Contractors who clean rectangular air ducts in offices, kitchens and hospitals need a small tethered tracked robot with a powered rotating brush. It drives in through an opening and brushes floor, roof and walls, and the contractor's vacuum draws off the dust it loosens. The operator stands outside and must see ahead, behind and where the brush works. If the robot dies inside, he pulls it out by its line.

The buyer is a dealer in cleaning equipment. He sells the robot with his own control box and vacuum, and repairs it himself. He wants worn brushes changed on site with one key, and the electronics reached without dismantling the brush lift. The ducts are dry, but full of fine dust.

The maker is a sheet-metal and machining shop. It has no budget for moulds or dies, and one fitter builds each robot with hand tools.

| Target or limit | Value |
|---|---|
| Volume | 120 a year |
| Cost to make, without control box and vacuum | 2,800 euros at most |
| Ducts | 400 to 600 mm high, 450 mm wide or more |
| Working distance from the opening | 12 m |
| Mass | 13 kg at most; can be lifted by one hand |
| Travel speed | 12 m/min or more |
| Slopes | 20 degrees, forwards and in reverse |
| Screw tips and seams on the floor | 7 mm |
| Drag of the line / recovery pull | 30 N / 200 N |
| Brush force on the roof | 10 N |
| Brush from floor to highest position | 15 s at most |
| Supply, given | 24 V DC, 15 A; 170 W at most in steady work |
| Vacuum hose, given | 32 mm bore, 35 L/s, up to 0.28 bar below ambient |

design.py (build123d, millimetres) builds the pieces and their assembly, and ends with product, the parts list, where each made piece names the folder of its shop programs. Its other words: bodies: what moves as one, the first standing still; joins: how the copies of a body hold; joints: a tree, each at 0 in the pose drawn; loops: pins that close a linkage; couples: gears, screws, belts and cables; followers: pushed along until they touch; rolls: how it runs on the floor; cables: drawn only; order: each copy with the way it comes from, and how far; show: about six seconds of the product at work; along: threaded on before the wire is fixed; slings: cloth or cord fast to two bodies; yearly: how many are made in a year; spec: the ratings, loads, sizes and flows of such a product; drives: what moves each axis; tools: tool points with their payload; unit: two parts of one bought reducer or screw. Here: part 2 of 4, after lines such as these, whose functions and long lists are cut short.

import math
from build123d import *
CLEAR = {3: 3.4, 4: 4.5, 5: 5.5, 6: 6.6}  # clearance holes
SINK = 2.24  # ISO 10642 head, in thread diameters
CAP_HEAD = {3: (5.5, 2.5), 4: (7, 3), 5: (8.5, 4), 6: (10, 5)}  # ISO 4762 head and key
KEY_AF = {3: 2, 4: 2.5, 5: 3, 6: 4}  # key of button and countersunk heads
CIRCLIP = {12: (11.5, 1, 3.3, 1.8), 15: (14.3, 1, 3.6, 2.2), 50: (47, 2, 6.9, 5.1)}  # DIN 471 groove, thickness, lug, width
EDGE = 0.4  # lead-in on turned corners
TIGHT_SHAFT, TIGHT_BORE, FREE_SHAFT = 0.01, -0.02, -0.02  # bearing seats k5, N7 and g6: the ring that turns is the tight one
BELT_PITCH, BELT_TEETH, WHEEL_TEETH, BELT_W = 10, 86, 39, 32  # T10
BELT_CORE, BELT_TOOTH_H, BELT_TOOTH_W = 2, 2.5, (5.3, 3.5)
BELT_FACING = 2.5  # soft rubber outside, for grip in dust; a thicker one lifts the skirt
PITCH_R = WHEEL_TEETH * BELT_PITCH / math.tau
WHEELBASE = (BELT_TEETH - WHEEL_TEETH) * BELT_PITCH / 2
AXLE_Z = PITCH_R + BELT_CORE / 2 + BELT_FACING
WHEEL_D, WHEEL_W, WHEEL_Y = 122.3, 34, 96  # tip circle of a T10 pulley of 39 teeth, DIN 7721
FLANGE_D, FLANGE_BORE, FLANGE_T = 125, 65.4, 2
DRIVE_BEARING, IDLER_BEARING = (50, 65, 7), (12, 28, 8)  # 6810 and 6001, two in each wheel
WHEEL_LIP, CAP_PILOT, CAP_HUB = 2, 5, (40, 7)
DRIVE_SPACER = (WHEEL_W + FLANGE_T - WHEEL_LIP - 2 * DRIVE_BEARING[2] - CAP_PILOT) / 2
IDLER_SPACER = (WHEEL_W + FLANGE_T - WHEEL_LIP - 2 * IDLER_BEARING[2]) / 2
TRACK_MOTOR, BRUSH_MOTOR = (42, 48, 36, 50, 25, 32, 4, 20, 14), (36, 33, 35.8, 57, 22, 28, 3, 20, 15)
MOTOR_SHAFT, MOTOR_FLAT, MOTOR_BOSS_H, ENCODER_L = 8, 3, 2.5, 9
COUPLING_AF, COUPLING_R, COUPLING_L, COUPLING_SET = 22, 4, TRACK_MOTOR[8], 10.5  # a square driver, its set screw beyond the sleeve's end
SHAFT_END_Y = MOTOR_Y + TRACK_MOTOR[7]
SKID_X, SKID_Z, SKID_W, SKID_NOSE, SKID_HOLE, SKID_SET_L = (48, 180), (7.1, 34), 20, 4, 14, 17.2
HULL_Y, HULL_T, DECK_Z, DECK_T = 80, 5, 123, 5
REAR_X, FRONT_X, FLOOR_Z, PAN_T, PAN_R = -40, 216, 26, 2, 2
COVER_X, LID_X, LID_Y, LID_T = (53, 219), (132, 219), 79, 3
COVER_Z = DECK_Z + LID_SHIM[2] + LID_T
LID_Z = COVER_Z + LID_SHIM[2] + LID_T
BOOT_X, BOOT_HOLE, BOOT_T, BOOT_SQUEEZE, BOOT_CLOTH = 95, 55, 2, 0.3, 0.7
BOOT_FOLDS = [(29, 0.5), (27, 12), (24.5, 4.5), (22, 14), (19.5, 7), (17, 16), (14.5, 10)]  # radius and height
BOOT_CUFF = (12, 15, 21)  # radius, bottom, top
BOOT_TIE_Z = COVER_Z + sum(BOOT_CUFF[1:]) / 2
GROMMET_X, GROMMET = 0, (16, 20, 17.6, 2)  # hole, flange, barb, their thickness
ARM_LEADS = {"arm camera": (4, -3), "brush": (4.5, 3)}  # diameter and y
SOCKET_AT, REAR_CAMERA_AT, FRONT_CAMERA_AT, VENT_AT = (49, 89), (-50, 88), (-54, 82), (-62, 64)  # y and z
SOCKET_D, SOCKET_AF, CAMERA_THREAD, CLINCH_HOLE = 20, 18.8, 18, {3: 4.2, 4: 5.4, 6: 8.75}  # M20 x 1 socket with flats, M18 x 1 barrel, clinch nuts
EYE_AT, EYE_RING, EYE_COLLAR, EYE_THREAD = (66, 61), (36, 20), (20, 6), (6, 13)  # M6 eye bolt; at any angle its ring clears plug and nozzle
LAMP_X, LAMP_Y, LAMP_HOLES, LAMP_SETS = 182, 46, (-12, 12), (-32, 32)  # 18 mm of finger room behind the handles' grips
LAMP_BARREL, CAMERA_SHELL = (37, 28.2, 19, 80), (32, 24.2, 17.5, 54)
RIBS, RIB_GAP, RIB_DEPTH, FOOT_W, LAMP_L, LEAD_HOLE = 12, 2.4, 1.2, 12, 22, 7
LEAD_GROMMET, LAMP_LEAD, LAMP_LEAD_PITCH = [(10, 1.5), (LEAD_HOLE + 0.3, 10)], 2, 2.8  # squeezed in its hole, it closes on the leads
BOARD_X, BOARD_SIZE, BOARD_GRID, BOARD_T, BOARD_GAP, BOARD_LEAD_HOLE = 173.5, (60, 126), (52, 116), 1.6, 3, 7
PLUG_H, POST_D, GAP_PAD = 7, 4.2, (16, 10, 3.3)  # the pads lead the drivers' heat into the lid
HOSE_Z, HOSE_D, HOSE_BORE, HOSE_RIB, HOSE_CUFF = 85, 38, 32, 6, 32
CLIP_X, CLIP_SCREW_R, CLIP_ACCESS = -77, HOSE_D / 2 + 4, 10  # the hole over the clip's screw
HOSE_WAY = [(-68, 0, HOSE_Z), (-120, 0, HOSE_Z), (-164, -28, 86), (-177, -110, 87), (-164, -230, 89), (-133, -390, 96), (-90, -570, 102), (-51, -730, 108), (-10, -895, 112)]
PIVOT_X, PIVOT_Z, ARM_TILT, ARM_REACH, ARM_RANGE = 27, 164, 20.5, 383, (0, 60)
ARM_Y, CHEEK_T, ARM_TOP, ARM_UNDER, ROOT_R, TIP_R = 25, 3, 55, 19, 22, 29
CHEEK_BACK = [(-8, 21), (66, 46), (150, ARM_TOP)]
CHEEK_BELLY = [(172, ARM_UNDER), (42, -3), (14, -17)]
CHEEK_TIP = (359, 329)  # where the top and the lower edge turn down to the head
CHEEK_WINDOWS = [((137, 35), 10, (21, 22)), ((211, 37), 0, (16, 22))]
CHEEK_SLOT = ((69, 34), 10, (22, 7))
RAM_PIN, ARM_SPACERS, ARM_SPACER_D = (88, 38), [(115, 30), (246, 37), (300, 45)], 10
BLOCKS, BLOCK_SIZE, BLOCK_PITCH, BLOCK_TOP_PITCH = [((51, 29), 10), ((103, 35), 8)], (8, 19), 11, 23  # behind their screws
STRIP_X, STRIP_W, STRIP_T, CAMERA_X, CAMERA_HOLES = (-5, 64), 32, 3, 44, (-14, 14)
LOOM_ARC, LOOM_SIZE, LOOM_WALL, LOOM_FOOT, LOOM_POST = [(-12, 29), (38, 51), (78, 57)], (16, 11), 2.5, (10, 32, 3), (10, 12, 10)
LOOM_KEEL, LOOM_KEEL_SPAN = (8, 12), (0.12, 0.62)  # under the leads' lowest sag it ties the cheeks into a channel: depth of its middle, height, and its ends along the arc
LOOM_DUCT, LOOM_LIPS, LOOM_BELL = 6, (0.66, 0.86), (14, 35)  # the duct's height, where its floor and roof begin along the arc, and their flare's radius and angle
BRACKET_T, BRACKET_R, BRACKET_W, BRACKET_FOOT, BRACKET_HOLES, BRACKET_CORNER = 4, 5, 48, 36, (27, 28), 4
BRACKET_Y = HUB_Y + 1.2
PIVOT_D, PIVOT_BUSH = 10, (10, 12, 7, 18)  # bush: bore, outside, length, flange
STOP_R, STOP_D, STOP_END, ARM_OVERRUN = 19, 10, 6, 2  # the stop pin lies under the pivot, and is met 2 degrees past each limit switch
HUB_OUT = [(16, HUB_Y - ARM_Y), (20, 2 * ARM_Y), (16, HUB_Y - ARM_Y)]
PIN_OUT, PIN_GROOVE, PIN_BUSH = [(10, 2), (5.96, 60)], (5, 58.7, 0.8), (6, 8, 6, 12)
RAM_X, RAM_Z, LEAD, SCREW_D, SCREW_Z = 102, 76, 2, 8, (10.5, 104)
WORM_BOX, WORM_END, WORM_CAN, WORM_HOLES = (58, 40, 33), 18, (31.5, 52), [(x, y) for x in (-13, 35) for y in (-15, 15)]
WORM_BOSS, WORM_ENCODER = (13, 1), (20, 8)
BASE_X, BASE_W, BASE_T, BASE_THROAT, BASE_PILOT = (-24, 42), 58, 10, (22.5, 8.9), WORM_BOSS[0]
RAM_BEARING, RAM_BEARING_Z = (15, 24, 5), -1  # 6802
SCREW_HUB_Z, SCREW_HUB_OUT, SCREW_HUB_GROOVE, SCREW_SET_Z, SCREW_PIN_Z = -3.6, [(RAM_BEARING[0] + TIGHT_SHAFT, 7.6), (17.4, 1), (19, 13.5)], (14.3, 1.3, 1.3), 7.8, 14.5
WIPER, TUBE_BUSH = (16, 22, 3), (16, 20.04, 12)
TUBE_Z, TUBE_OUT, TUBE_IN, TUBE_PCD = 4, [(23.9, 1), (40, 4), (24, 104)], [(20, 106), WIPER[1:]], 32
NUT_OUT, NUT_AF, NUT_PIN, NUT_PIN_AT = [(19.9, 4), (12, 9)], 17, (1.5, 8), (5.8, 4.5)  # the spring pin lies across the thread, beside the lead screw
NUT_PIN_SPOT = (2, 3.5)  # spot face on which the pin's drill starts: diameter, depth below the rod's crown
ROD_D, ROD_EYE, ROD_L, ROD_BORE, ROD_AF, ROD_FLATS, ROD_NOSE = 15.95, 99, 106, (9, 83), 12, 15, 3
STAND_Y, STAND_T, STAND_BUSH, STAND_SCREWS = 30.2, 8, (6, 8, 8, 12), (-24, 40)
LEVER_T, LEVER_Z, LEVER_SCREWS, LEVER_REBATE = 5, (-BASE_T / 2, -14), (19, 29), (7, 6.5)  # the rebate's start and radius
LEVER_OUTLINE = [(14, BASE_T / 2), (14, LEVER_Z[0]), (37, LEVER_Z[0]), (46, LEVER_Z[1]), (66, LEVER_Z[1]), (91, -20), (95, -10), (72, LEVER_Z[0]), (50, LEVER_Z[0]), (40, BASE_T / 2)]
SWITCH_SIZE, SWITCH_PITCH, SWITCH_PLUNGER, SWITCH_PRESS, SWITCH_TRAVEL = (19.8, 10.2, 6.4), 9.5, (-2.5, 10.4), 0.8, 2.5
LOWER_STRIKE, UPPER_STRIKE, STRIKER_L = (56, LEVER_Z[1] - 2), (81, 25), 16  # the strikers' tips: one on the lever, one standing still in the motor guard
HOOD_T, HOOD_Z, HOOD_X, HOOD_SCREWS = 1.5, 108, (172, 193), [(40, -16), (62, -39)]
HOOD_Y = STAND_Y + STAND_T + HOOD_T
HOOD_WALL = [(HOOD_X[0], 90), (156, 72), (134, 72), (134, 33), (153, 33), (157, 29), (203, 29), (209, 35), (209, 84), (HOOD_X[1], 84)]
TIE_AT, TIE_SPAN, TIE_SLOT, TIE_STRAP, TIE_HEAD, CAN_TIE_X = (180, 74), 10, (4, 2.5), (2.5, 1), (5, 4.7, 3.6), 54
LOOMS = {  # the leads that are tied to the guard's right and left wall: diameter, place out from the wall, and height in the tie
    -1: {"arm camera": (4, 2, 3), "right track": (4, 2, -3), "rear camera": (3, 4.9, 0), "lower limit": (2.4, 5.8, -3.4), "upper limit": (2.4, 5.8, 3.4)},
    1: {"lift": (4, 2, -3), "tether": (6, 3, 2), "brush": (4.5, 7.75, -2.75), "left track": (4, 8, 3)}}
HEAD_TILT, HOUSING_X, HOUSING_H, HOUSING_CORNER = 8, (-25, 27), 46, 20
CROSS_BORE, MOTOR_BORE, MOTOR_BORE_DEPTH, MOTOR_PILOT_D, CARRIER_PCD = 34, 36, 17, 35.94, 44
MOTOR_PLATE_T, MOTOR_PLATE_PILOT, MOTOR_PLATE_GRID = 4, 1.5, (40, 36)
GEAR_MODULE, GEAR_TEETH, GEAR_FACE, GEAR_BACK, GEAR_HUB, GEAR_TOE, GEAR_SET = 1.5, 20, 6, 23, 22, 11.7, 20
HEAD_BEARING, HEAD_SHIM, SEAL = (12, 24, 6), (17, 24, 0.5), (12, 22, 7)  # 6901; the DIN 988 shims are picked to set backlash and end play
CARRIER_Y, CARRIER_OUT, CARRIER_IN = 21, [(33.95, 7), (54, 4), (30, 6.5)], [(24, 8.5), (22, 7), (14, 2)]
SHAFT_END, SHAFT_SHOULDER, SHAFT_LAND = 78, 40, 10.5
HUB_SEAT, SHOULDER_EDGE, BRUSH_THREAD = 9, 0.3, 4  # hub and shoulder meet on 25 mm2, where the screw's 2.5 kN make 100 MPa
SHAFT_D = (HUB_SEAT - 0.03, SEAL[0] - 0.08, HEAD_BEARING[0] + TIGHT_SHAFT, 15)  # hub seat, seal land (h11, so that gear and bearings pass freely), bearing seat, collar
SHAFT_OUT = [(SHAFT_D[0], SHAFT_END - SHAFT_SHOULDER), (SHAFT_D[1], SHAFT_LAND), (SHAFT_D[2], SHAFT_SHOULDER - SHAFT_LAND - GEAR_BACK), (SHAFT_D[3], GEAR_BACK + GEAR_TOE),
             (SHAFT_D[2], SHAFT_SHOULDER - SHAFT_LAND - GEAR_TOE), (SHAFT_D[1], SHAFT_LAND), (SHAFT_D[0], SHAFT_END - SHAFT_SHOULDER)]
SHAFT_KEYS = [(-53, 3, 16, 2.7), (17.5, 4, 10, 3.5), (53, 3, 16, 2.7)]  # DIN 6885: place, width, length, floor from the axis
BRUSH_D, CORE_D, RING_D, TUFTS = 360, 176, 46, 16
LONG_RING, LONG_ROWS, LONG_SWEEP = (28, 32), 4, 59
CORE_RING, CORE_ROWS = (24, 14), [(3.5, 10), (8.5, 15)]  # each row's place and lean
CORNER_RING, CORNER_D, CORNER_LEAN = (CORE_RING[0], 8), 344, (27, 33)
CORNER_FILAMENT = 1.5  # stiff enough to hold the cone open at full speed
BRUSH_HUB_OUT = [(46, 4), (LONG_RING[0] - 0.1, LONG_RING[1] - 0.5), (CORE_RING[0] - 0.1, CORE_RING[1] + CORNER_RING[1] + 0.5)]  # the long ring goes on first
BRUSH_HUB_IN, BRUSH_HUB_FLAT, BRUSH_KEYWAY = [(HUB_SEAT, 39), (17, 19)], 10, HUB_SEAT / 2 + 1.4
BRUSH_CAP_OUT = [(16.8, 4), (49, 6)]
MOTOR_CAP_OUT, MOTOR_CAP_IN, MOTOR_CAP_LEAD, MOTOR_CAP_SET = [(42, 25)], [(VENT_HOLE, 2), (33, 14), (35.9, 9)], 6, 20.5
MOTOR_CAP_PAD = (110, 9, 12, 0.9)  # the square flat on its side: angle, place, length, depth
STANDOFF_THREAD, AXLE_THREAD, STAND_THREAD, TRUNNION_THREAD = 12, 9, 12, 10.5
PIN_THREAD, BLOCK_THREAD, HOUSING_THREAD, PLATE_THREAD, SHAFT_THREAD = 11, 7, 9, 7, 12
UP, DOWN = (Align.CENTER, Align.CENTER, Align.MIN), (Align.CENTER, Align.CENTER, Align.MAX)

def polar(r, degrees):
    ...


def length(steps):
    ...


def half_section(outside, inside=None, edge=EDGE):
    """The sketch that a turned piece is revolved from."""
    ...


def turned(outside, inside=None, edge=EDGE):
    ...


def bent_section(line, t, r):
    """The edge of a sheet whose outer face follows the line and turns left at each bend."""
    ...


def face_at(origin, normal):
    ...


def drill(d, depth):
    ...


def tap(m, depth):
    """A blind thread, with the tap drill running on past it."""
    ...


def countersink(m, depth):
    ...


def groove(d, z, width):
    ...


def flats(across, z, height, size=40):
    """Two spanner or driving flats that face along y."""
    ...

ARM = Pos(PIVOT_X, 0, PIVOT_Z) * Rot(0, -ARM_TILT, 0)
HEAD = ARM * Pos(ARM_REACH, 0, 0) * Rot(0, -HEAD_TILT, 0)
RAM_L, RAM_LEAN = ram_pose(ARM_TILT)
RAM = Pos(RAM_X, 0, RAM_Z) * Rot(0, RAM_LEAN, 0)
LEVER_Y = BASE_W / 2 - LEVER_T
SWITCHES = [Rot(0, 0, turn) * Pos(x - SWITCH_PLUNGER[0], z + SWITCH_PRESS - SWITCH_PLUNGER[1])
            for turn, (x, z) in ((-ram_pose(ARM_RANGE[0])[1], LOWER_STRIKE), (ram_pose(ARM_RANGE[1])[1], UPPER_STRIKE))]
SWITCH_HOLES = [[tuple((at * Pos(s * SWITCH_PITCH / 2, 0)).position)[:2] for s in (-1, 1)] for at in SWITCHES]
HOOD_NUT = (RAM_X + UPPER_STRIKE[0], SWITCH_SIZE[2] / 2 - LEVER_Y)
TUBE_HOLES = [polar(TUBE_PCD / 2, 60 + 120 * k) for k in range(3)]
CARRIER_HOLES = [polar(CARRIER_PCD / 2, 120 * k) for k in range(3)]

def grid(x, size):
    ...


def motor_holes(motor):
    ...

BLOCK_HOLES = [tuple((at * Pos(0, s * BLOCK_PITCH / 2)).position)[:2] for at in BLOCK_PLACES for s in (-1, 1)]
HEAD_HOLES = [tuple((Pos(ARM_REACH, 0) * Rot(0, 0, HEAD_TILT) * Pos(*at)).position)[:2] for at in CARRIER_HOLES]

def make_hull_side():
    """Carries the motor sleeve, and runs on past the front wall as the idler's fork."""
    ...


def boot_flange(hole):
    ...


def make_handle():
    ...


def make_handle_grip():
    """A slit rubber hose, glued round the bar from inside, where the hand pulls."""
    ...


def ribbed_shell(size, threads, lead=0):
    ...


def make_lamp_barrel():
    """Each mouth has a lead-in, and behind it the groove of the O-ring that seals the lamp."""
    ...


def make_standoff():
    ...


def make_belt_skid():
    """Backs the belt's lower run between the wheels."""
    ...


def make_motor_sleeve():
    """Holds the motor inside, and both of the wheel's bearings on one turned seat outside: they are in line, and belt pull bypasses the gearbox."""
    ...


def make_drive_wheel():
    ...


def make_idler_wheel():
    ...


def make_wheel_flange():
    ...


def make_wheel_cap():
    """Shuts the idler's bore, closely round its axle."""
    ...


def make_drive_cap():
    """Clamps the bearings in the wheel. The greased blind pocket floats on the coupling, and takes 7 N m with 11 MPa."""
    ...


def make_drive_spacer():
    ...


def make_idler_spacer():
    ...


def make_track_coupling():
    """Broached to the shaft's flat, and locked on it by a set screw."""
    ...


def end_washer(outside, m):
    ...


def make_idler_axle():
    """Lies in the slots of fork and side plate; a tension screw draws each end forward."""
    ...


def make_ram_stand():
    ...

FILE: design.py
def make_ram_base():
    """Centres the motor under the thrust bearing, and takes the thrust to the trunnions."""
    with BuildPart() as base:
        with BuildSketch():
            with Locations((sum(BASE_X) / 2, 0)):
                RectangleRounded(BASE_X[1] - BASE_X[0], BASE_W, 2)
            with Locations((LEVER_REBATE[0], -LEVER_Y)):
                RectangleRounded(BASE_W, BASE_W, LEVER_REBATE[1], align=(Align.MIN, Align.MAX), mode=Mode.SUBTRACT)
        extrude(amount=BASE_T / 2, both=True)
        Hole(BASE_PILOT / 2)
        with Locations((0, 0, BASE_T / 2)):
            drill(*BASE_THROAT)
            drill(RAM_BEARING[1], BASE_T / 2 - RAM_BEARING_Z)
            with Locations(*WORM_HOLES):
                countersink(4, BASE_T)
            with Locations(*TUBE_HOLES):
                drill(3, BASE_T)
        with Locations(*[face_at((0, s * BASE_W / 2, 0), (0, s, 0)) for s in (-1, 1)]):
            tap(5, TRUNNION_THREAD)
        with Locations(*[face_at((x, -LEVER_Y, 0), (0, -1, 0)) for x in LEVER_SCREWS]):
            tap(3, BLOCK_THREAD)
    return base.part


def make_limit_lever():
    with BuildPart() as lever:
        with BuildSketch() as plate:
            Polygon(*LEVER_OUTLINE, align=None)
            fillet(plate.vertices(), 2)
        extrude(amount=LEVER_T)
        with Locations(*SWITCH_HOLES[1]):
            Hole(1)
        with Locations(*[(x, 0, LEVER_T) for x in LEVER_SCREWS]):
            countersink(3, LEVER_T)
        with Locations(face_at((LOWER_STRIKE[0], LEVER_Z[0], LEVER_T / 2), (0, 1, 0))):
            drill(3, LEVER_Z[0] - LEVER_Z[1])
    return lever.part


HOOD_LINE = [(HOOD_Y, 96), (HOOD_Y, HOOD_Z), (-HOOD_Y, HOOD_Z), (-HOOD_Y, 96)]


def hood_wall():
    """One wall of the motor guard, up to its bridge, with two slots for a cable tie."""
    with BuildSketch() as wall:
        Polygon((HOOD_X[1], HOOD_LINE[0][1]), (HOOD_X[0], HOOD_LINE[0][1]), *HOOD_WALL, align=None)
        fillet([v for v in wall.vertices() if v.Y < HOOD_LINE[0][1] - 1], 3)
        with Locations(*[(RAM_X + x, RAM_Z + z) for x, z in HOOD_SCREWS]):
            Circle(CLEAR[3] / 2, mode=Mode.SUBTRACT)
        with Locations(TIE_AT):
            with GridLocations(0, TIE_SPAN + TIE_SLOT[1], 1, 2):
                RectangleRounded(*TIE_SLOT, 0.5, mode=Mode.SUBTRACT)
    return wall.sketch


def make_motor_guard():
    """Walls the harness off from the swinging lift motor; its bridge holds the upper striker, socket up under the lid's opening."""
    with BuildPart() as guard:
        extrude(Pos(HOOD_X[0], 0, 0) * Rot(0, 0, 90) * bent_section(HOOD_LINE, HOOD_T, PAN_R), HOOD_X[1] - HOOD_X[0], dir=(1, 0, 0))
        for y in (HOOD_Y - HOOD_T, -HOOD_Y):
            extrude(Plane.XZ.offset(y) * hood_wall(), HOOD_T, dir=(0, -1, 0))
        with Locations((*HOOD_NUT, HOOD_Z)):
            drill(CLINCH_HOLE[3], HOOD_T)
    return guard.part


def make_screw_coupling():
    """Joins the motor's shaft to the lead screw, and sits in the thrust bearing."""
    r = SCREW_HUB_OUT[-1][0] / 2
    with BuildPart() as hub:
        revolve(half_section(SCREW_HUB_OUT, [(MOTOR_SHAFT, length(SCREW_HUB_OUT))]), Axis.Z)
        groove(*SCREW_HUB_GROOVE)
        with Locations(face_at((r, 0, SCREW_SET_Z - SCREW_HUB_Z), (1, 0, 0))):
            drill(4, r)
        with Locations(face_at((r, 0, SCREW_PIN_Z - SCREW_HUB_Z), (1, 0, 0))):
            drill(3, 2 * r)
    return hub.part


def make_ram_tube():
    with BuildPart() as tube:
        revolve(half_section(TUBE_OUT, TUBE_IN), Axis.Z)
        with Locations(*TUBE_HOLES):
            Hole(CLEAR[3] / 2)
    return tube.part


ROD_SEAT, NUT_PITCH = NUT_OUT[1][1] + 2, 1  # the nut screws in on M12 x 1, and is then drilled through the rod's cross hole and pinned


def make_ram_rod():
    with BuildPart() as rod:
        Cylinder(ROD_D / 2, ROD_L, align=UP)
        chamfer(rod.edges().group_by(Axis.Z)[0], EDGE)
        chamfer(rod.edges().group_by(Axis.Z)[-1], ROD_NOSE)
        with Locations(face_at((0, 0, 0), (0, 0, -1))):
            drill(NUT_OUT[1][0], ROD_SEAT)
            drill(NUT_OUT[1][0] - NUT_PITCH, ROD_SEAT + 3 * NUT_PITCH)
            drill(*ROD_BORE)
        with Locations(face_at((NUT_PIN_AT[0], ROD_D / 2, NUT_PIN_AT[1]), (0, 1, 0))):
            drill(*NUT_PIN_SPOT)
            drill(NUT_PIN[0], ROD_D)
        flats(ROD_AF, ROD_L - ROD_FLATS, ROD_FLATS)
        with Locations(face_at((0, ROD_AF / 2, ROD_EYE), (0, 1, 0))):
            drill(PIN_BUSH[1], ROD_AF)
    return rod.part


def make_ram_pin():
    with BuildPart() as pin:
        revolve(half_section(PIN_OUT), Axis.Z)
        groove(*PIN_GROOVE)
    return pin.part


PIN_SLEEVE_L = ARM_Y - ROD_AF / 2 - 1.2
PIN_SLEEVE_SIZE = [(10, PIN_SLEEVE_L)], [(6.2, PIN_SLEEVE_L)]


def make_pin_sleeve():
    return turned(*PIN_SLEEVE_SIZE)


# ---- Arm
BRACKET_H = PIVOT_Z - DECK_Z
BRACKET_LINE = [(-BRACKET_FOOT, 0), (0, 0), (0, BRACKET_H + BRACKET_W / 2 + 1)]


def make_pivot_bracket():
    with BuildPart() as bracket:
        extrude(bent_section(BRACKET_LINE, BRACKET_T, BRACKET_R), BRACKET_W / 2, both=True)
        with BuildSketch(Plane.YZ):
            with Locations((0, BRACKET_H)):
                Rectangle(2 * BRACKET_W, BRACKET_W, align=(Align.CENTER, Align.MIN))
                Circle(BRACKET_W / 2, mode=Mode.SUBTRACT)
        extrude(amount=-BRACKET_T, mode=Mode.SUBTRACT)
        fillet(bracket.edges().filter_by(Axis.Z).group_by(Axis.X)[0], BRACKET_CORNER)
        with Locations(face_at((-BRACKET_T, 0, BRACKET_H), (-1, 0, 0))):
            countersink(5, BRACKET_T)
        with Locations(face_at((-BRACKET_T, 0, BRACKET_H - STOP_R), (-1, 0, 0))):
            drill(STOP_END, BRACKET_T)
        with Locations(*[(-BRACKET_HOLES[0], s * BRACKET_HOLES[1] / 2, BRACKET_T) for s in (-1, 1)]):
            drill(CLEAR[4], BRACKET_T)
    return bracket.part


PIVOT_PIN_OUT, ARM_SPACER_OUT = [(PIVOT_D - 0.04, 2 * BRACKET_Y)], [(ARM_SPACER_D, 2 * ARM_Y)]


def tapped_bar(outside, m):
    with BuildPart() as bar:
        revolve(half_section(outside), Axis.Z)
        with Locations(face_at((0, 0, 0), (0, 0, -1)), (0, 0, length(outside))):
            tap(m, PIN_THREAD)
    return bar.part


def make_pivot_pin():
    """Its ends space the brackets, so that their screws can't pinch the arm."""
    return tapped_bar(PIVOT_PIN_OUT, 5)


STOP_PIN_OUT = [(STOP_END - 0.1, BRACKET_T), (STOP_D, 2 * BRACKET_Y - 0.1), (STOP_END - 0.1, BRACKET_T)]


def make_stop_pin():
    """Lies in a notch of both cheeks: it stops the ram if a limit switch fails, and carries the arm when the ram pin is out."""
    return turned(STOP_PIN_OUT)


def make_arm_spacer():
    return tapped_bar(ARM_SPACER_OUT, 4)


def make_pivot_hub():
    return turned(HUB_OUT, [(PIVOT_BUSH[1], length(HUB_OUT))])


def make_arm_cheek():
    brow, chin = (Vector(ARM_REACH, 0) + Vector(polar(TIP_R, a)) for a in (40, 215))
    with BuildPart() as cheek:
        with BuildSketch() as plate:
            with BuildLine():
                ThreePointArc(*CHEEK_BACK)
                FilletPolyline(CHEEK_BACK[-1], (CHEEK_TIP[0], ARM_TOP), brow, radius=40)
                ThreePointArc(brow, (ARM_REACH, -TIP_R), chin)
                FilletPolyline(chin, (CHEEK_TIP[1], ARM_UNDER), *CHEEK_BELLY, radius=30)
                ThreePointArc(CHEEK_BELLY[-1], (-ROOT_R, 0), CHEEK_BACK[0])
            make_face()
            notch = [polar(STOP_R, -90 - chord) for chord in (ARM_RANGE[0] - ARM_OVERRUN, sum(ARM_RANGE) / 2, ARM_RANGE[1] + ARM_OVERRUN)]
            SlotArc(Edge.make_three_point_arc(*notch), STOP_D + 0.2, mode=Mode.SUBTRACT)
            for at, tilt, size in CHEEK_WINDOWS:
                with Locations(at):
                    RectangleRounded(*size, 4, rotation=tilt, mode=Mode.SUBTRACT)
            with Locations(CHEEK_SLOT[0]):
                SlotOverall(*CHEEK_SLOT[2], rotation=CHEEK_SLOT[1], mode=Mode.SUBTRACT)
        extrude(amount=CHEEK_T)
        for d, places in ((HUB_OUT[0][0], [(0, 0)]), (PIN_BUSH[0], [RAM_PIN]), (CROSS_BORE + 0.3, [(ARM_REACH, 0)]),
                          (CLEAR[3], BLOCK_HOLES), (CLEAR[4], ARM_SPACERS + HEAD_HOLES)):
            with Locations(*places):
                Hole(d / 2)
    return cheek.part


def make_cross_block():
    """Ties the cheeks together; its top carries the cable guard or the camera."""
    with BuildPart() as block:
        Box(BLOCK_SIZE[0], 2 * ARM_Y, BLOCK_SIZE[1])
        with Locations(*[face_at((0, s * ARM_Y, a * BLOCK_PITCH / 2), (0, s, 0)) for s in (-1, 1) for a in (-1, 1)],
                       *[(0, s * BLOCK_TOP_PITCH / 2, BLOCK_SIZE[1] / 2) for s in (-1, 1)]):
            tap(3, BLOCK_THREAD)
    return block.part


def make_camera_strip():
    with BuildPart() as strip:
        with BuildSketch():
            with Locations((sum(STRIP_X) / 2, 0)):
                RectangleRounded(STRIP_X[1] - STRIP_X[0], STRIP_W, 3)
            with Locations(*[(0, s * BLOCK_TOP_PITCH / 2) for s in (-1, 1)], *[(CAMERA_X + x, 0) for x in CAMERA_HOLES]):
                Circle(CLEAR[3] / 2, mode=Mode.SUBTRACT)
        extrude(amount=STRIP_T)
    return strip.part


def make_camera_shell():
    return ribbed_shell(CAMERA_SHELL, (*CAMERA_HOLES, 0))


BLOCK_TOPS = [Pos(x, 0, z) * Rot(0, -tilt, 0) * Pos(0, 0, BLOCK_SIZE[1] / 2) for (x, z), tilt in BLOCKS]


def make_cable_guard():
    """The brush and camera leads bow freely between its two cheeks, and are held only in the short, bell-mouthed duct at its front end."""
    arc, (width, height), (bell, flare) = Edge.make_three_point_arc(*LOOM_ARC), LOOM_SIZE, LOOM_BELL

    def beside(off, start, end):
        return [arc @ f + (arc @ f - arc.arc_center).normalized() * off for f in (end, (start + end) / 2, start)]

    with BuildPart() as guard:
        with BuildSketch(Plane.XZ):
            SlotArc(arc, height)
        extrude(amount=width / 2, both=True)
        fillet(guard.faces().filter_by(Plane.XZ).edges(), LOOM_WALL - 0.5)
        with BuildSketch(Plane.XZ):
            SlotArc(Edge.make_three_point_arc(*beside(-LOOM_KEEL[0], *LOOM_KEEL_SPAN)), LOOM_KEEL[1])
        extrude(amount=width / 2, both=True)
        with BuildSketch(Plane.XZ):
            SlotArc(arc, 2 * height)
        extrude(amount=width / 2 - LOOM_WALL, both=True, mode=Mode.SUBTRACT)
        with BuildSketch(Plane.XZ):
            for s, start in zip((-1, 1), LOOM_LIPS):
                wall = beside(s * (LOOM_DUCT + LOOM_WALL) / 2, start, 1)
                with BuildLine():
                    ThreePointArc(*wall)
                    JernArc(wall[-1], -(arc % start), bell, -s * flare)
                    offset(amount=LOOM_WALL / 2)
                make_face()
        extrude(amount=width / 2 - LOOM_WALL, both=True)
        with Locations(BLOCK_TOPS[0]):
            Box(*LOOM_FOOT, align=UP)
            Box(*LOOM_POST, align=UP)
            with GridLocations(0, BLOCK_TOP_PITCH, 1, 2):
                Cylinder(CLEAR[3] / 2, LOOM_FOOT[2], align=UP, mode=Mode.SUBTRACT)
    return guard.part


# ---- Brush head
def make_head_housing():
    """The brush shaft runs along z, the motor comes from -x."""
    with BuildPart() as housing:
        with Locations((sum(HOUSING_X) / 2, 0)):
            Box(HOUSING_X[1] - HOUSING_X[0], HOUSING_H, 2 * ARM_Y)
        fillet(housing.edges().filter_by(Axis.Z).group_by(Axis.X)[-1], HOUSING_CORNER)
        Hole(CROSS_BORE / 2)
        with Locations(face_at((HOUSING_X[0], 0, 0), (-1, 0, 0))):
            drill(MOTOR_BORE, MOTOR_BORE_DEPTH)
        with Locations(*[face_at((x, y, s * ARM_Y), (0, 0, s)) for x, y in CARRIER_HOLES for s in (-1, 1)]):
            tap(4, HOUSING_THREAD)
        with Locations(*[face_at((HOUSING_X[0], y, z), (-1, 0, 0)) for z, y in grid(0, MOTOR_PLATE_GRID)]):
            tap(3, PLATE_THREAD)
    return housing.part


def make_motor_plate():
    thick = MOTOR_PLATE_T + MOTOR_PLATE_PILOT
    with BuildPart() as plate:
        with BuildSketch():
            RectangleRounded(2 * ARM_Y - 1, HOUSING_H, 3)
        extrude(amount=MOTOR_PLATE_T)
        Cylinder(MOTOR_PILOT_D / 2, thick, align=UP)
        Hole(BRUSH_MOTOR[4] / 2 + 0.05)
        with Locations(*[(x, y, thick) for x, y in motor_holes(BRUSH_MOTOR)]):
            countersink(3, thick)
        with Locations(*grid(0, MOTOR_PLATE_GRID)):
            Hole(CLEAR[3] / 2)
    return plate.part


def make_bearing_carrier():
    """Holds a bearing and its seal, and clamps the cheek to the housing."""
    with BuildPart() as carrier:
        revolve(half_section(CARRIER_OUT, CARRIER_IN), Axis.Z)
        with Locations(*CARRIER_HOLES):
            Hole(CLEAR[4] / 2)
    return carrier.part


def make_brush_shaft():
    with BuildPart() as shaft:
        revolve(half_section(SHAFT_OUT, edge=SHOULDER_EDGE), Axis.Z)
        for at, width, long, floor in SHAFT_KEYS:
            with BuildSketch(Plane((floor, 0, SHAFT_END + at), x_dir=(0, 0, 1), z_dir=(1, 0, 0))):
                SlotOverall(long, width)
            extrude(amount=width, mode=Mode.SUBTRACT)
        with Locations(face_at((0, 0, 0), (0, 0, -1)), (0, 0, 2 * SHAFT_END)):
            tap(BRUSH_THREAD, SHAFT_THREAD)
    return shaft.part


def make_brush_hub():
    """Keyed to the shaft; its flat drives the bristle rings."""
    (d, flange), barrel = BRUSH_HUB_OUT[0], length(BRUSH_HUB_OUT[1:])
    with BuildPart() as hub:
        revolve(half_section(BRUSH_HUB_OUT, BRUSH_HUB_IN, SHOULDER_EDGE), Axis.Z)
        Box(BRUSH_KEYWAY, SHAFT_KEYS[0][1], BRUSH_HUB_IN[0][1], align=(Align.MIN, Align.CENTER, Align.MIN), mode=Mode.SUBTRACT)
        with Locations((-BRUSH_HUB_FLAT, 0, flange)):
            Box(d, d, barrel, align=(Align.MAX, Align.CENTER, Align.MIN), mode=Mode.SUBTRACT)
    return hub.part


def make_brush_cap():
    return end_washer(BRUSH_CAP_OUT, BRUSH_THREAD)


MOTOR_CAP_R = MOTOR_CAP_OUT[0][0] / 2
MOTOR_CAP_SETS = [Rot(0, 0, angle) * face_at((MOTOR_CAP_R, 0, MOTOR_CAP_SET), (1, 0, 0)) for angle in (135, 225)]


def make_motor_cap():
    """Covers the brush motor's terminals; two set screws hold it on the can, and it breathes through a membrane vent."""
    with BuildPart() as cap:
        revolve(half_section(MOTOR_CAP_OUT, MOTOR_CAP_IN), Axis.Z)
        with Locations(face_at((MOTOR_CAP_R, 0, MOTOR_CAP_LEAD), (1, 0, 0))):
            drill(LEAD_HOLE, MOTOR_CAP_R / 2)
        with Locations(*MOTOR_CAP_SETS):
            drill(3, MOTOR_CAP_R / 2)
        angle, z, long, depth = MOTOR_CAP_PAD
        with Locations(Rot(0, 0, angle) * Pos(MOTOR_CAP_R, 0, z)):
            Box(2 * depth, MOTOR_CAP_R, long, mode=Mode.SUBTRACT)
    return cap.part


# ---- Bought parts
def make_screw(standard, m, long):
    """ISO 4762 cap, 7380 button, 10642 countersunk, 7045 pan head, 7049 tapping and 4026 set screws."""
    r, tip = m / 2, 0.12 * m
    head, key = {
        4762: lambda: ([(r, 0), (CAP_HEAD[m][0] / 2, 0), (CAP_HEAD[m][0] / 2, 0.9 * m), (0.45 * CAP_HEAD[m][0], m)], CAP_HEAD[m][1]),
        7380: lambda: ([(r, 0), (0.95 * m, 0), (0.95 * m, 0.08 * m), (0.86 * m, 0.22 * m), (0.65 * m, 0.43 * m), (0.39 * m, 0.55 * m)], KEY_AF[m]),
        10642: lambda: ([(r, r - SINK * r), (SINK * r, 0)], KEY_AF[m]),
        7045: lambda: ([(r, 0), (m, 0), (m, 0.36 * m), (0.6 * m, 0.8 * m)], 0.6 * m),
        7049: lambda: ([(r, 0), (0.95 * m, 0), (0.95 * m, 0.45 * m), (0.62 * m, 0.83 * m)], 0.6 * m),
        4026: lambda: ([(r, 0)], r),
    }[standard]()
    top = head[-1][1]
    with BuildPart() as screw:
        with BuildSketch(Plane.XZ):
            Polygon((0, -long), (r - tip, -long), (r, tip - long), *head, (0, top), align=None)
        revolve(axis=Axis.Z)
        with BuildSketch(Plane.XY.offset(top)):
            RegularPolygon(key / 2, 6, major_radius=False)
        extrude(amount=-0.45 * m, mode=Mode.SUBTRACT)
    return screw.part


def make_shoulder_screw():
    with BuildPart() as screw:
        Cylinder(2.5, 9, align=DOWN)
        Cylinder(2.99, 10, align=UP)
        with Locations((0, 0, 10)):
            Cylinder(5, 4.5, align=UP)
        with BuildSketch(Plane.XY.offset(14.5)):
            RegularPolygon(1.5, 6, major_radius=False)
        extrude(amount=-2.5, mode=Mode.SUBTRACT)
    return screw.part


def make_bearing(bore, outside, width):
    """The inner and the outer ring, the latter with its seals."""
    land = bore + 0.32 * (outside - bore)
    return turned([(land, width)], [(bore, width)], 0.2), turned([(outside, width)], [(land + 0.5, width)], 0.3)


def make_thin_bearing(bore, outside, width):
    return turned([(bore + 5.2, width)], [(bore, width)], 0.3), turned([(outside, width)], [(bore + 5.7, width)], 0.3)


def make_bush(bore, outside, long, flange, lip=1):
    """The flange's underside lies on z = 0."""
    with BuildPart() as bush:
        Cylinder(flange / 2, lip, align=UP)
        Cylinder(outside / 2, long - lip, align=DOWN)
        chamfer(bush.edges().group_by(Axis.Z)[0], 0.3)
        Hole(bore / 2 + 0.02)
    return bush.part


def make_circlip(d):
    floor, thick, lug, width = CIRCLIP[d]
    with BuildPart() as clip:
        with BuildSketch():
            with Locations((0, 0.2 * width)):
                Circle(floor / 2 + 0.8 * width)
            Rectangle(2.5 * lug, floor, align=(Align.CENTER, Align.MAX))
            Circle(floor / 2 + lug, mode=Mode.INTERSECT)
            Circle(floor / 2, mode=Mode.SUBTRACT)
            Rectangle(0.7 * lug, floor, align=(Align.CENTER, Align.MAX), mode=Mode.SUBTRACT)
            with Locations(*[(s * 0.8 * lug, -floor / 2 - 0.35 * lug) for s in (-1, 1)]):
                Circle(0.2 * lug, mode=Mode.SUBTRACT)
        extrude(amount=thick)
    return clip.part


def make_e_clip():
    with BuildPart() as clip:
        with BuildSketch():
            Circle(5.5)
            Circle(2.5, mode=Mode.SUBTRACT)
            Rectangle(6, 4.1, align=(Align.MIN, Align.CENTER), mode=Mode.SUBTRACT)
        extrude(amount=0.7)
    return clip.part


def make_key(width, long):
    with BuildPart() as key:
        with BuildSketch():
            SlotOverall(long, width)
        extrude(amount=width)
    return key.part


def make_clinch_nut(m, body, height):
    with BuildPart() as nut:
        Cylinder(body / 2, height, align=UP)
        Cylinder(CLINCH_HOLE[m] / 2, 0.9, align=DOWN)
        Hole(m / 2)
    return nut.part


def make_tow_eye():
    """Takes the tether's grip; its collar's underside lies on z = 0."""
    (outside, inside), (collar, rise) = EYE_RING, EYE_COLLAR
    wire = (outside - inside) / 2
    with BuildPart() as eye:
        Cylinder(EYE_THREAD[0] / 2, EYE_THREAD[1], align=DOWN)
        chamfer(eye.faces().sort_by(Axis.Z)[0].edges(), 0.6)
        Cylinder(collar / 2, 0.45 * rise, align=UP)
        with Locations((0, 0, 0.45 * rise)):
            Cone(0.49 * collar, 0.28 * wire, 0.55 * rise, align=UP)
        with Locations(Location((0, 0, outside / 2), (90, 0, 0))):
            Torus((outside - wire) / 2, wire / 2)
    return eye.part


def make_ram_boot():
    """Its cuff is tied to the ram's tube; its folds hold 58 mm of cloth, of which the swing needs 39."""
    (base, foot), (cuff, bottom, top) = BOOT_FOLDS[0], BOOT_CUFF
    section = [*BOOT_FOLDS, (cuff + BOOT_CLOTH, bottom), (cuff + BOOT_CLOTH, top), (cuff, top), (cuff, bottom - BOOT_CLOTH),
               *[(r, z - 3 * BOOT_CLOTH) for r, z in BOOT_FOLDS[:0:-1]], (base - BOOT_CLOTH, foot)]
    shift = RAM_X + (BOOT_TIE_Z - RAM_Z) * math.tan(math.radians(RAM_LEAN)) - BOOT_X
    rings = [Edge.make_circle(r, Plane((shift * min(max((base - 1 - r) / (base - cuff - 2), 0), 1), 0, z))) for r, z in section]
    with BuildPart() as boot:
        extrude(boot_flange(2 * base - BOOT_CLOTH), BOOT_T)
        add(Solid(Shell([Face.make_surface_from_curves(a, b) for a, b in zip(rings, rings[1:] + rings[:1])])).fix())
    return boot.part


def make_boot_tie():
    r = BOOT_CUFF[0] + BOOT_CLOTH - 0.1
    with BuildPart() as tie:
        Cylinder(r + 1, 2.5)
        with Locations((0, r + 2)):
            Box(5, 3.6, 4.7)  # ratchet head
        Hole(r)
    return tie.part


def make_loom_tie(leads):
    """Drawn shut round the leads, and round the web between two slots of a wall whose outer face lies on x = 0."""
    (width, thick), depth = TIE_STRAP, max(out + d / 2 for d, out, _ in leads.values())
    with BuildPart() as tie:
        with BuildSketch():
            for grown, mode in ((thick, Mode.ADD), (-0.1, Mode.SUBTRACT)):
                with BuildLine():
                    x0, x1, y = -HOOD_T - grown, depth + grown, TIE_SPAN / 2 + grown
                    FilletPolyline((x0, y), (x1, y), (x1, -y), (x0, -y), radius=1.5 + grown)
                    Line((x0, -y), (x0, y))
                make_face(mode=mode)
        extrude(amount=width / 2, both=True)
        with Locations(face_at((depth + thick / 2, 0, 0), (1, 0, 0)) * Rot(0, 0, 90)):
            Box(*TIE_HEAD, align=UP)
    return tie.part


CAN_LEADS = {"upper limit": -1, "lift": 1}  # the side of the lift motor's can along which each runs


def make_motor_tie():
    """Holds a lead against each side of the lift motor's can."""
    (width, thick), r = TIE_STRAP, WORM_CAN[0] / 2
    with BuildPart() as tie:
        with BuildSketch():
            for grown, mode in ((thick, Mode.ADD), (-0.1, Mode.SUBTRACT)):
                Circle(r + grown, mode=mode)
                for name, s in CAN_LEADS.items():
                    d = LOOMS[s][name][0]
                    with Locations((s * r, 0)):
                        SlotCenterToCenter(d, d + 2 * grown, mode=mode)
        extrude(amount=width / 2, both=True)
        with Locations(face_at((0, r + thick / 2, 0), (0, 1, 0))):
            Box(*TIE_HEAD, align=UP)
    return tie.part


def make_rod_wiper():
    bore, outside, width = WIPER
    with BuildPart() as wiper:
        with BuildSketch(Plane.XZ):
            Polygon((bore / 2 + 1, 0), (outside / 2, 0), (outside / 2, width), (bore / 2 + 1.2, width), (bore / 2 + 0.4, width + 1),
                    (ROD_D / 2, width + 1), (ROD_D / 2, width + 0.3), align=None)
        revolve(axis=Axis.Z)
    return wiper.part


def make_lead_nut():
    with BuildPart() as nut:
        revolve(half_section(NUT_OUT, [(SCREW_D + 0.1, length(NUT_OUT))]), Axis.Z)
        flats(NUT_AF, 0, NUT_OUT[0][1])
        with Locations(face_at((NUT_PIN_AT[0], ROD_D / 2, NUT_OUT[0][1] + NUT_PIN_AT[1]), (0, 1, 0))):
            drill(NUT_PIN[0], ROD_D)
    return nut.part

def make_spring_pin(d, long):
    wall = d / 5
    with BuildPart() as pin:
        Cylinder(d / 2, long, align=DOWN)
        chamfer(pin.edges().filter_by(GeomType.CIRCLE), 0.35, wall / 2)
        Hole(d / 2 - wall)
        with Locations((0, -d / 2)):
            Box(0.18, d, long, align=DOWN, mode=Mode.SUBTRACT)
    return pin.part


def make_nut(thread, across, height=2):
    with BuildPart() as nut:
        with BuildSketch():
            RegularPolygon(across / 2, 6, major_radius=False)
            Circle(thread / 2, mode=Mode.SUBTRACT)
        extrude(amount=height)
    return nut.part


def make_shim(bore, outside, thick):
    return turned([(outside - 0.1, thick)], [(bore + 0.1, thick)], 0)


def make_gap_pad():
    with BuildPart() as pad:
        Box(*GAP_PAD, align=UP)
    return pad.part


def make_gear_motor(size, encoder=0, collar=MOTOR_SHAFT):
    """Gearbox and can; the mounting face lies on z = 0."""
    d, box, can_d, can, boss, _, m, _, _ = size
    with BuildPart() as motor:
        Cylinder(d / 2, box, align=DOWN)
        chamfer(motor.edges(), EDGE)
        Cylinder(boss / 2, MOTOR_BOSS_H, align=UP)
        with Locations((0, 0, -box)):
            Cylinder(can_d / 2, can, align=DOWN)
        with Locations((0, 0, -box - can)):
            if encoder:
                Cylinder(can_d / 2 - 1, encoder, align=DOWN)
                with Locations((can_d / 2, 0, -2)):
                    Box(5, 15, 5, align=DOWN)  # six-way plug
            else:
                Cylinder(5.5, 3, align=DOWN)
                with GridLocations(0, 24, 1, 2):
                    Box(3.2, 0.5, 6, align=DOWN)  # terminals
        with Locations(*motor_holes(size)):
            drill(m, 8)
        Cylinder(collar / 2 + 0.1, 16, mode=Mode.SUBTRACT)
    return motor.part


def make_motor_shaft(out, flat, collar=None):
    with BuildPart() as shaft:
        with Locations((0, 0, out)):
            Cylinder(MOTOR_SHAFT / 2 - 0.01, out + 8, align=DOWN)
            with Locations((MOTOR_FLAT, 0, 0)):
                Box(2, MOTOR_SHAFT, flat, align=(Align.MIN, Align.CENTER, Align.MAX), mode=Mode.SUBTRACT)
        if collar:
            with Locations((0, 0, collar[1])):
                Cylinder(collar[0] / 2, collar[1] + 8, align=DOWN)
    return shaft.part


def make_worm_motor():
    """The mounting face lies on z = 0, the motor points to +x."""
    long, wide, high = WORM_BOX
    with BuildPart() as motor:
        with Locations((long / 2 - WORM_END, 0)):
            Box(long, wide, high, align=DOWN)
        fillet(motor.edges().filter_by(Axis.Z), 3)
        Cylinder((WORM_BOSS[0] + FREE_SHAFT) / 2, WORM_BOSS[1], align=UP)
        with Locations(Plane((long - WORM_END, 0, -high / 2), x_dir=(0, 1, 0), z_dir=(1, 0, 0)).location):
            Cylinder(WORM_CAN[0] / 2, WORM_CAN[1], align=UP)
            Cylinder(WORM_ENCODER[0] / 2, WORM_CAN[1] + WORM_ENCODER[1], align=UP)
            with Locations((WORM_ENCODER[0] / 2, 0, WORM_CAN[1] + WORM_ENCODER[1] / 2)):
                Box(8, 14, 5)  # six-way plug
        with Locations(*WORM_HOLES):
            drill(4, 7)
        Cylinder(MOTOR_SHAFT / 2 + 0.1, 16, mode=Mode.SUBTRACT)
    return motor.part


def make_lead_screw():
    with BuildPart() as screw:
        revolve(half_section([(SCREW_D - 0.02, SCREW_Z[1] - SCREW_Z[0])]), Axis.Z)
        with Locations(face_at((SCREW_D / 2, 0, SCREW_PIN_Z - SCREW_Z[0]), (1, 0, 0))):
            drill(3, SCREW_D)
    return screw.part


def make_switch():
    """Case and plunger; the origin lies between the mounting holes."""
    long, high, thick = SWITCH_SIZE
    x, top = SWITCH_PLUNGER
    with BuildPart() as case:
        with Locations((0, high / 2 - 2.9, 0)):
            Box(long, high, thick, align=UP)
        with Locations(*[(at, -6, thick / 2) for at in (-8, 0.8, 8)]):
            Box(0.5, 6.4, 3.2)  # terminals
        with GridLocations(SWITCH_PITCH, 0, 2, 1):
            Hole(1.175)
        with Locations(face_at((x, top, thick / 2), (0, 1, 0))):
            drill(2.1, 5 + SWITCH_TRAVEL)
    with BuildPart() as plunger:
        with Locations(face_at((x, top, thick / 2), (0, 1, 0))):
            Cylinder(1, 4.5, align=DOWN)
        fillet(plunger.edges().group_by(Axis.Y)[-1], 0.4)
    return case.part, plunger.part


def make_mitre_gear(bore, phase):
    """Straight teeth; the cones' apex is the origin. The small bore has a set screw, the large one a keyway."""
    m, r = GEAR_MODULE, GEAR_MODULE * GEAR_TEETH / 2
    cone = r * math.sqrt(2)
    toe, base = 1 - GEAR_FACE / cone, cone * math.cos(math.radians(20))
    involute = lambda radius: math.tan(a := math.acos(min(base / radius, 1))) - a
    flank = []
    for h in (-1.5 * m, -0.8 * m, -0.4 * m, 0, 0.5 * m, m):
        angle = (math.pi * m / 4 - 0.07) / cone + involute(cone) - involute(cone + h)
        flank.append(((cone + h) * math.cos(angle) - cone, (cone + h) * math.sin(angle)))
    heel = [Vector(r + h / math.sqrt(2), t, r - h / math.sqrt(2)) for h, t in flank + [(h, -t) for h, t in flank[::-1]]]
    tooth = Solid.make_loft([Wire.make_polygon([p * f for p in heel]) for f in (1, toe)], ruled=True)
    root = 1.25 * m / math.sqrt(2)
    with BuildPart() as gear:
        with BuildSketch(Plane.XZ):
            Polygon((bore / 2, GEAR_TOE), ((r - root) * GEAR_TOE / (r + root), GEAR_TOE), (r - root + 0.1, r + root + 0.1), (GEAR_HUB / 2, r + 2.5),
                    (GEAR_HUB / 2, GEAR_BACK - 0.5), (7.75, GEAR_BACK - 0.5), (7.75, GEAR_BACK), (bore / 2, GEAR_BACK), align=None)
        revolve(axis=Axis.Z)
        with PolarLocations(0, GEAR_TEETH, phase * 360 / GEAR_TEETH):
            add(tooth)
        if bore == MOTOR_SHAFT:
            with Locations(face_at((GEAR_HUB / 2, 0, GEAR_SET), (1, 0, 0))):
                drill(4, GEAR_HUB / 2)
        else:
            Box(7.8, SHAFT_KEYS[1][1], GEAR_BACK, align=(Align.MIN, Align.CENTER, Align.MIN), mode=Mode.SUBTRACT)
    return gear.part


def make_shaft_seal():
    bore, outside, width = SEAL
    with BuildPart() as seal:
        with BuildSketch(Plane.XZ):
            Polygon((bore / 2 + 0.8, 0), (outside / 2, 0), (outside / 2, width), (outside / 2 - 1.3, width), (outside / 2 - 1.3, 1.5), (bore / 2 + 1.8, 1.5),
                    (bore / 2 + 1.8, width - 1), (bore / 2 + 0.6, width - 1), (SHAFT_D[1] / 2, width - 2), (SHAFT_D[1] / 2, width - 2.5), align=None)
        revolve(axis=Axis.Z)
    return seal.part


def make_track_belt():
    """Drawn round the rear wheel at the origin and the idler."""
    def point(s, h):
        s, r, half = s % (BELT_TEETH * BELT_PITCH), PITCH_R + h, math.pi * PITCH_R
        if s < WHEELBASE:
            return s, r
        if s < WHEELBASE + half:
            return WHEELBASE + r * math.sin((s - WHEELBASE) / PITCH_R), r * math.cos((s - WHEELBASE) / PITCH_R)
        x, y = point(s - WHEELBASE - half, h)
        return WHEELBASE - x, -y

    (root, tip), land = BELT_TOOTH_W, BELT_CORE / 2
    tooth = [(-root / 2, land), (-tip / 2, land + BELT_TOOTH_H), (tip / 2, land + BELT_TOOTH_H), (root / 2, land)]
    with BuildPart() as belt:
        with BuildSketch():
            with Locations((WHEELBASE / 2, 0)):
                SlotCenterToCenter(WHEELBASE, 2 * (PITCH_R + land + BELT_FACING))
            Polygon(*[point((k + 0.25) * BELT_PITCH + s, -h) for k in range(BELT_TEETH) for s, h in tooth][::-1], align=None, mode=Mode.SUBTRACT)
        extrude(amount=BELT_W / 2, both=True)
    return belt.part


def strand(place, turn, fan, lean, reach, thick):
    root, way = Vector(RING_D / 2 - 2, 0.3 * fan, place), (Rot(0, 0, fan) * Rot(0, -lean, 0) * Pos(1, 0, 0)).position
    section = Plane(root, z_dir=way) * Wire.make_polygon([polar(thick / 2, a) for a in (0, 90, 180, 270)])
    return Rot(0, 0, turn) * Solid.extrude(Face(section), way * ((reach - root.X) / math.cos(math.radians(lean))))


def bristle_ring(bore, width, strands):
    """A core turned from plastic bar and broached to the hub's flat, with rows of tufts."""
    with BuildPart() as ring:
        Cylinder(RING_D / 2, width, align=UP)
        with BuildSketch():
            Circle(bore / 2)
            with Locations((-BRUSH_HUB_FLAT - 0.1, 0)):
                Rectangle(bore, bore, align=(Align.MAX, Align.CENTER), mode=Mode.SUBTRACT)
        extrude(amount=width, mode=Mode.SUBTRACT)
        add(strands)
    return ring.part


def make_long_bristle_ring():
    """Four rows of tufts, whose tips close up to one band."""
    width, count, free, strands = LONG_RING[1], 3 * LONG_ROWS, (BRUSH_D - RING_D) / 2, []
    for tuft in range(TUFTS):
        for k in range(count):
            place = width * (k + 1) / (count + 1)
            tip = width / 2 + (LONG_SWEEP - 1) * ((k + (5 * tuft % TUFTS + 0.5) / TUFTS) / count - 0.5)
            fan = 8 * (5 * k % count / (count - 1) - 0.5)
            strands.append(strand(place, 360 * tuft / TUFTS - 6, fan, math.degrees(math.atan2(tip - place, free + 2)), BRUSH_D / 2 - 3 * (k % 2), 1.2))
    return bristle_ring(*LONG_RING, strands)


def make_short_bristle_ring():
    """Two staggered rows of dense tufts, which open like a cup."""
    return bristle_ring(*CORE_RING, [
        strand(place, 3 + 360 * (tuft + row / 2) / TUFTS, 2.5 * (k - 4), lean + 6 * (k % 3 - 1), CORE_D / 2 - 3 * (k % 2), 2.6)
        for row, (place, lean) in enumerate(CORE_ROWS) for tuft in range(TUFTS) for k in range(9)])


def make_corner_bristle_ring():
    """Long tufts, which open like a cone round the outside of the track."""
    (least, most), count = CORNER_LEAN, 6
    return bristle_ring(*CORNER_RING, [
        strand(CORNER_RING[1] * (k + 1.5) / (2 * count), 360 * tuft / TUFTS - 6, 1.5 * (k - (count - 1) / 2) * (-1) ** tuft,
               least + (most - least) * (k + 5 * tuft % TUFTS / TUFTS) / count, CORNER_D / 2, CORNER_FILAMENT) for tuft in range(TUFTS) for k in range(count)])


def make_lens_unit(d, long, dome):
    """An LED lamp or a camera in its round case, looking along +z from z = 0."""
    with BuildPart() as unit:
        with BuildSketch(Plane.XZ):
            with BuildLine():
                Polyline((0, 7), (0, -long), (d / 2 - 0.7, -long), (d / 2, 1.5 - long), (d / 2, 1.5), (dome / 2, 1.5))
                RadiusArc((dome / 2, 1.5), (0, 7), -0.62 * dome)
            make_face()
        revolve(axis=Axis.Z)
    return unit.part


def make_body_camera():
    """Its flange lies behind the wall, on z = 0."""
    with BuildPart() as camera:
        Cylinder(CAMERA_THREAD / 2, 8, align=UP)
        Cylinder(11, 3, align=DOWN)
        Cylinder(8, 14, align=DOWN)
        with Locations((0, 0, 3)):
            Sphere(7)
    return camera.part


def make_tether_socket():
    """Its flange lies behind the wall, on z = 0."""
    with BuildPart() as socket:
        Cylinder(SOCKET_D / 2, 13, align=UP)
        flats(SOCKET_AF, 0, 13)
        Cylinder(12, 2.5, align=DOWN)
        Cylinder(SOCKET_D / 2, 8.5, align=DOWN)
        with Locations((0, 0, 13)):
            drill(17, 12)
        with Locations((0, 0, -8.5)):
            with Locations((0, 0), *[polar(5.5, 72 * k) for k in range(5)]):
                Cylinder(0.75, 5, align=DOWN)  # solder cups
    return socket.part


def make_tether_plug():
    with BuildPart() as plug:
        revolve(half_section([(23.5, 12), (21, 18.5), (14, 11)]), Axis.Z)
        with PolarLocations(11.75, 24):
            Box(0.7, 0.8, 12, align=UP, mode=Mode.SUBTRACT)  # the ring's grip
        Cylinder(SOCKET_D / 2, 8.5, align=UP, mode=Mode.SUBTRACT)
        with Locations((0, 0, -3.4)):
            Cylinder(8.35, 12, align=UP)
        with Locations((0, 0, 38)):
            Box(21, 5, 5)  # cable clamp
        with Locations((0, 0, 41.5)):
            drill(10, 12)
    return plug.part


def make_grommet():
    """Grips both of the arm's leads."""
    hole, flange, barb, lip = GROMMET
    with BuildPart() as grommet:
        revolve(half_section([(barb, lip), (hole, DECK_T), (flange, lip)]), Axis.Z)
        for d, y in ARM_LEADS.values():
            with Locations((0, y)):
                Hole(d / 2)
    return grommet.part


def make_lead_grommet(d, *places):
    """One bore for each lead."""
    with BuildPart() as grommet:
        revolve(half_section(LEAD_GROMMET, edge=0.3), Axis.Z)
        with Locations(*places):
            Hole(d / 2)
    return grommet.part


def make_o_ring(bore, cord):
    with BuildPart() as ring:
        Torus((bore + cord) / 2, cord / 2)
    return ring.part


def make_hose():
    """A plain cuff, then ribs all the way."""
    way = Edge.make_spline([Vector(p) for p in HOSE_WAY[1:]], tangents=[(-1, 0, 0), Vector(HOSE_WAY[-1]) - Vector(HOSE_WAY[-2])])
    lead = HOSE_WAY[0][0] - HOSE_WAY[1][0]

    def ring(s, d):
        at, along = (Vector(HOSE_WAY[0]) - Vector(s, 0, 0), Vector(-1, 0, 0)) if s <= lead else (way @ ((s - lead) / way.length), way % ((s - lead) / way.length))
        return Edge.make_circle(d / 2, Plane(at, x_dir=along.cross(Vector(0, 0, 1)), z_dir=along))

    ribs = [HOSE_CUFF + k * HOSE_RIB for k in range(int((lead + way.length - HOSE_CUFF) / HOSE_RIB) + 1)]
    rings = [ring(0, HOSE_D), *[ring(s + f * HOSE_RIB, d) for s in ribs[:-1] for f, d in ((0, HOSE_D), (0.3, HOSE_D - 4), (0.6, HOSE_D))], ring(ribs[-1], HOSE_D),
             *[ring(s, HOSE_BORE) for s in (ribs[-1], *ribs[:-1][::2][::-1], 0)]]
    with BuildPart() as hose:
        add(Solid(Shell([Face.make_surface_from_curves(a, b) for a, b in zip(rings, rings[1:] + rings[:1])])))
    return hose.part


def make_hose_clip():
    with BuildPart() as clip:
        Cylinder(HOSE_D / 2 + 0.7, 9)
        with Locations(face_at((CLIP_SCREW_R, 0, 0), (0, 1, 0))):
            Cylinder(4.5, 14)  # worm housing
            with Locations((0, 0, 7)):
                Cylinder(3.5, 5, align=UP)
        Hole(HOSE_D / 2)
    return clip.part


# ---- Places
SIDES = (-1, 1)  # right, left


def across(s, x, z, y, frame=Location()):
    """On side s, y from the middle plane, with its own z pointing outward."""
    return frame * Plane((x, s * y, z), x_dir=(1, 0, 0), z_dir=(0, s, 0)).location


def inward(s, x, z, y, frame=Location()):
    return across(s, x, z, y, frame) * Rot(180, 0, 0)


def upright(s, y, thick, frame=Location()):
    """A plate drawn in side view, lying from y to y + thick on side s."""
    return frame * Plane.XZ.offset(y if s < 0 else -y - thick).location


def spots(at, places, z=0):
    return [at * Pos(x, y, z) for x, y in places]


FLIP, SIDEWAYS = Rot(180, 0, 0), Rot(0, 90, 0)
REAR = [across(s, 0, AXLE_Z, 0) for s in SIDES]
DRIVES = [at * Rot(0, 0, 4.5 * 360 / WHEEL_TEETH) for at in REAR]  # in mesh with the belt
IDLERS = [across(s, WHEELBASE, AXLE_Z, 0) for s in SIDES]
WHEELS = DRIVES + IDLERS
DRIVE_SEATS = [at * Pos(0, 0, WHEEL_Y + WHEEL_LIP + k * (DRIVE_BEARING[2] + DRIVE_SPACER)) for at in DRIVES for k in (0, 1)]
COUPLINGS = [at * Pos(0, 0, SHAFT_END_Y - COUPLING_L) for at in DRIVES]
IDLER_SEATS = [at * Pos(0, 0, WHEEL_Y + WHEEL_LIP + k * (IDLER_BEARING[2] + IDLER_SPACER)) for at in IDLERS for k in (0, 1)]
CAP_Y, BELT_Y, SIDE_Y = WHEEL_Y + WHEEL_W + FLANGE_T, WHEEL_Y + WHEEL_W / 2, HULL_Y + HULL_T
SKIDS = [upright(s, BELT_Y - SKID_W / 2, SKID_W) for s in SIDES]
BACKWARD, FORWARD = Rot(0, -90, 0), Rot(0, 90, 0)
SOCKET, REAR_CAMERA = (Pos(REAR_X + PAN_T, *at) * BACKWARD for at in (SOCKET_AT, REAR_CAMERA_AT))
FRONT_CAMERA = Pos(FRONT_X - PAN_T, *FRONT_CAMERA_AT) * FORWARD
FRAME_Z = COVER_Z + BOOT_T - BOOT_SQUEEZE
LYING = Plane.YZ.location  # a ribbed shell along x, foot down
LAMPS = [Pos(LAMP_X, s * LAMP_Y, LID_Z + LAMP_BARREL[2]) * LYING for s in SIDES]
BOARD = Pos(BOARD_X, 0, LID_Z - LID_T - BOARD_GAP) * FLIP
TRUNNION = Pos(RAM_X, 0, RAM_Z)
SWITCH_FACES = [upright(-1, y - SWITCH_SIZE[2], 0, frame) for y, frame in ((STAND_Y, TRUNNION), (LEVER_Y, RAM))]
SWITCH_PLACES = [face * at for face, at in zip(SWITCH_FACES, SWITCHES)]
STRIKERS = [RAM * Pos(LOWER_STRIKE[0], -LEVER_Y - LEVER_T / 2, 0), Pos(*HOOD_NUT, RAM_Z)]
WORM, ROD = RAM * Pos(0, 0, -BASE_T / 2), RAM * Pos(0, 0, RAM_L - ROD_EYE)
STRIP = ARM * BLOCK_TOPS[1]
CAMERA = STRIP * Pos(CAMERA_X, 0, STRIP_T + CAMERA_SHELL[2]) * LYING
BRUSHES = [across(s, 0, 0, 0, HEAD) for s in SIDES]
MOTOR_FACE = MOTOR_PLATE_T - HOUSING_X[0]
BRUSH_DRIVE = HEAD * Pos(-MOTOR_FACE, 0, 0) * LYING
PINION = BRUSH_DRIVE * Pos(0, 0, MOTOR_FACE) * FLIP
MOTOR_CAP = BRUSH_DRIVE * Rot(0, 0, 90) * Pos(0, 0, -BRUSH_MOTOR[1] - BRUSH_MOTOR[3] - length(MOTOR_CAP_IN[:2]))
LAMP_ENDS = [at * turn for at in LAMPS for turn in (FLIP, Location())]
CAP_LEAD_HOLE = MOTOR_CAP * face_at((MOTOR_CAP_R, 0, MOTOR_CAP_LEAD), (-1, 0, 0))
RINGS_Y = SHAFT_SHOULDER + BRUSH_HUB_OUT[0][1]
BRUSH_CAP_Y = RINGS_Y + LONG_RING[1] + CORE_RING[1] + CORNER_RING[1]
KEY_PLACES = [BRUSHES[1] * Plane((floor, 0, at), x_dir=(0, 0, 1), z_dir=(1, 0, 0)).location for at, _, _, floor in SHAFT_KEYS]

SCREWS = {  # standard, thread, length; all are set with medium thread-locker, which no join names
    "Motor screw": (10642, 4, 12), "Sleeve screw": (10642, 4, 10), "Coupling screw": (4026, 4, 6), "Cap screw": (10642, 4, 12),
    "Flange screw": (7380, 4, 10), "Standoff screw": (4026, 5, 16), "Lock bolt": (4026, 3, 10), "Tension screw": (4762, 3, 50),
    "Fork screw": (7380, 3, 30), "Skid screw": (4026, 4, 10), "Plate screw": (10642, 5, 16), "Handle screw": (7380, 5, 12),
    "Nozzle screw": (4762, 4, 30), "Cover screw": (7380, 3, 8), "Lid screw": (7380, 3, 12), "Frame screw": (7380, 3, 8), "Lamp screw": (7380, 3, 8),
    "Lamp set screw": (4026, 3, 4), "Board screw": (7380, 3, 6), "Stand screw": (7380, 4, 16), "Switch screw": (7045, 2, 12),
    "Worm screw": (10642, 4, 16), "Ram set screw": (4026, 4, 6), "Tube screw": (4762, 3, 12), "Bracket screw": (7380, 4, 10),
    "Pivot screw": (10642, 5, 12), "Block screw": (7380, 3, 8), "Spacer screw": (7380, 4, 12), "Top screw": (7380, 3, 8),
    "Camera screw": (7380, 3, 8), "Camera set screw": (4026, 3, 5), "Carrier screw": (4762, 4, 14), "Head motor screw": (10642, 3, 12),
    "Motor plate screw": (4762, 3, 10), "Pinion set screw": (4026, 4, 6), "Brush screw": (10642, BRUSH_THREAD, 35),
    "Striker": (4026, 3, STRIKER_L), "Lever screw": (10642, 3, 10), "Guard screw": (7380, 3, 8), "Motor cap screw": (4026, 3, 3),
}

if __name__ == "__main__":
    screw = {name: make_screw(*size) for name, size in SCREWS.items()}
    hull_side, handle, grip, standoff, skid, sleeve = make_hull_side(), make_handle(), make_handle_grip(), make_standoff(), make_belt_skid(), make_motor_sleeve()
    drive_wheel, idler_wheel, flange, cap, belt = make_drive_wheel(), make_idler_wheel(), make_wheel_flange(), make_wheel_cap(), make_track_belt()
    drive_spacer, idler_spacer, coupling, axle = make_drive_spacer(), make_idler_spacer(), make_track_coupling(), make_idler_axle()
    drive_cap, barrel, stand, bracket = make_drive_cap(), make_lamp_barrel(), make_ram_stand(), make_pivot_bracket()
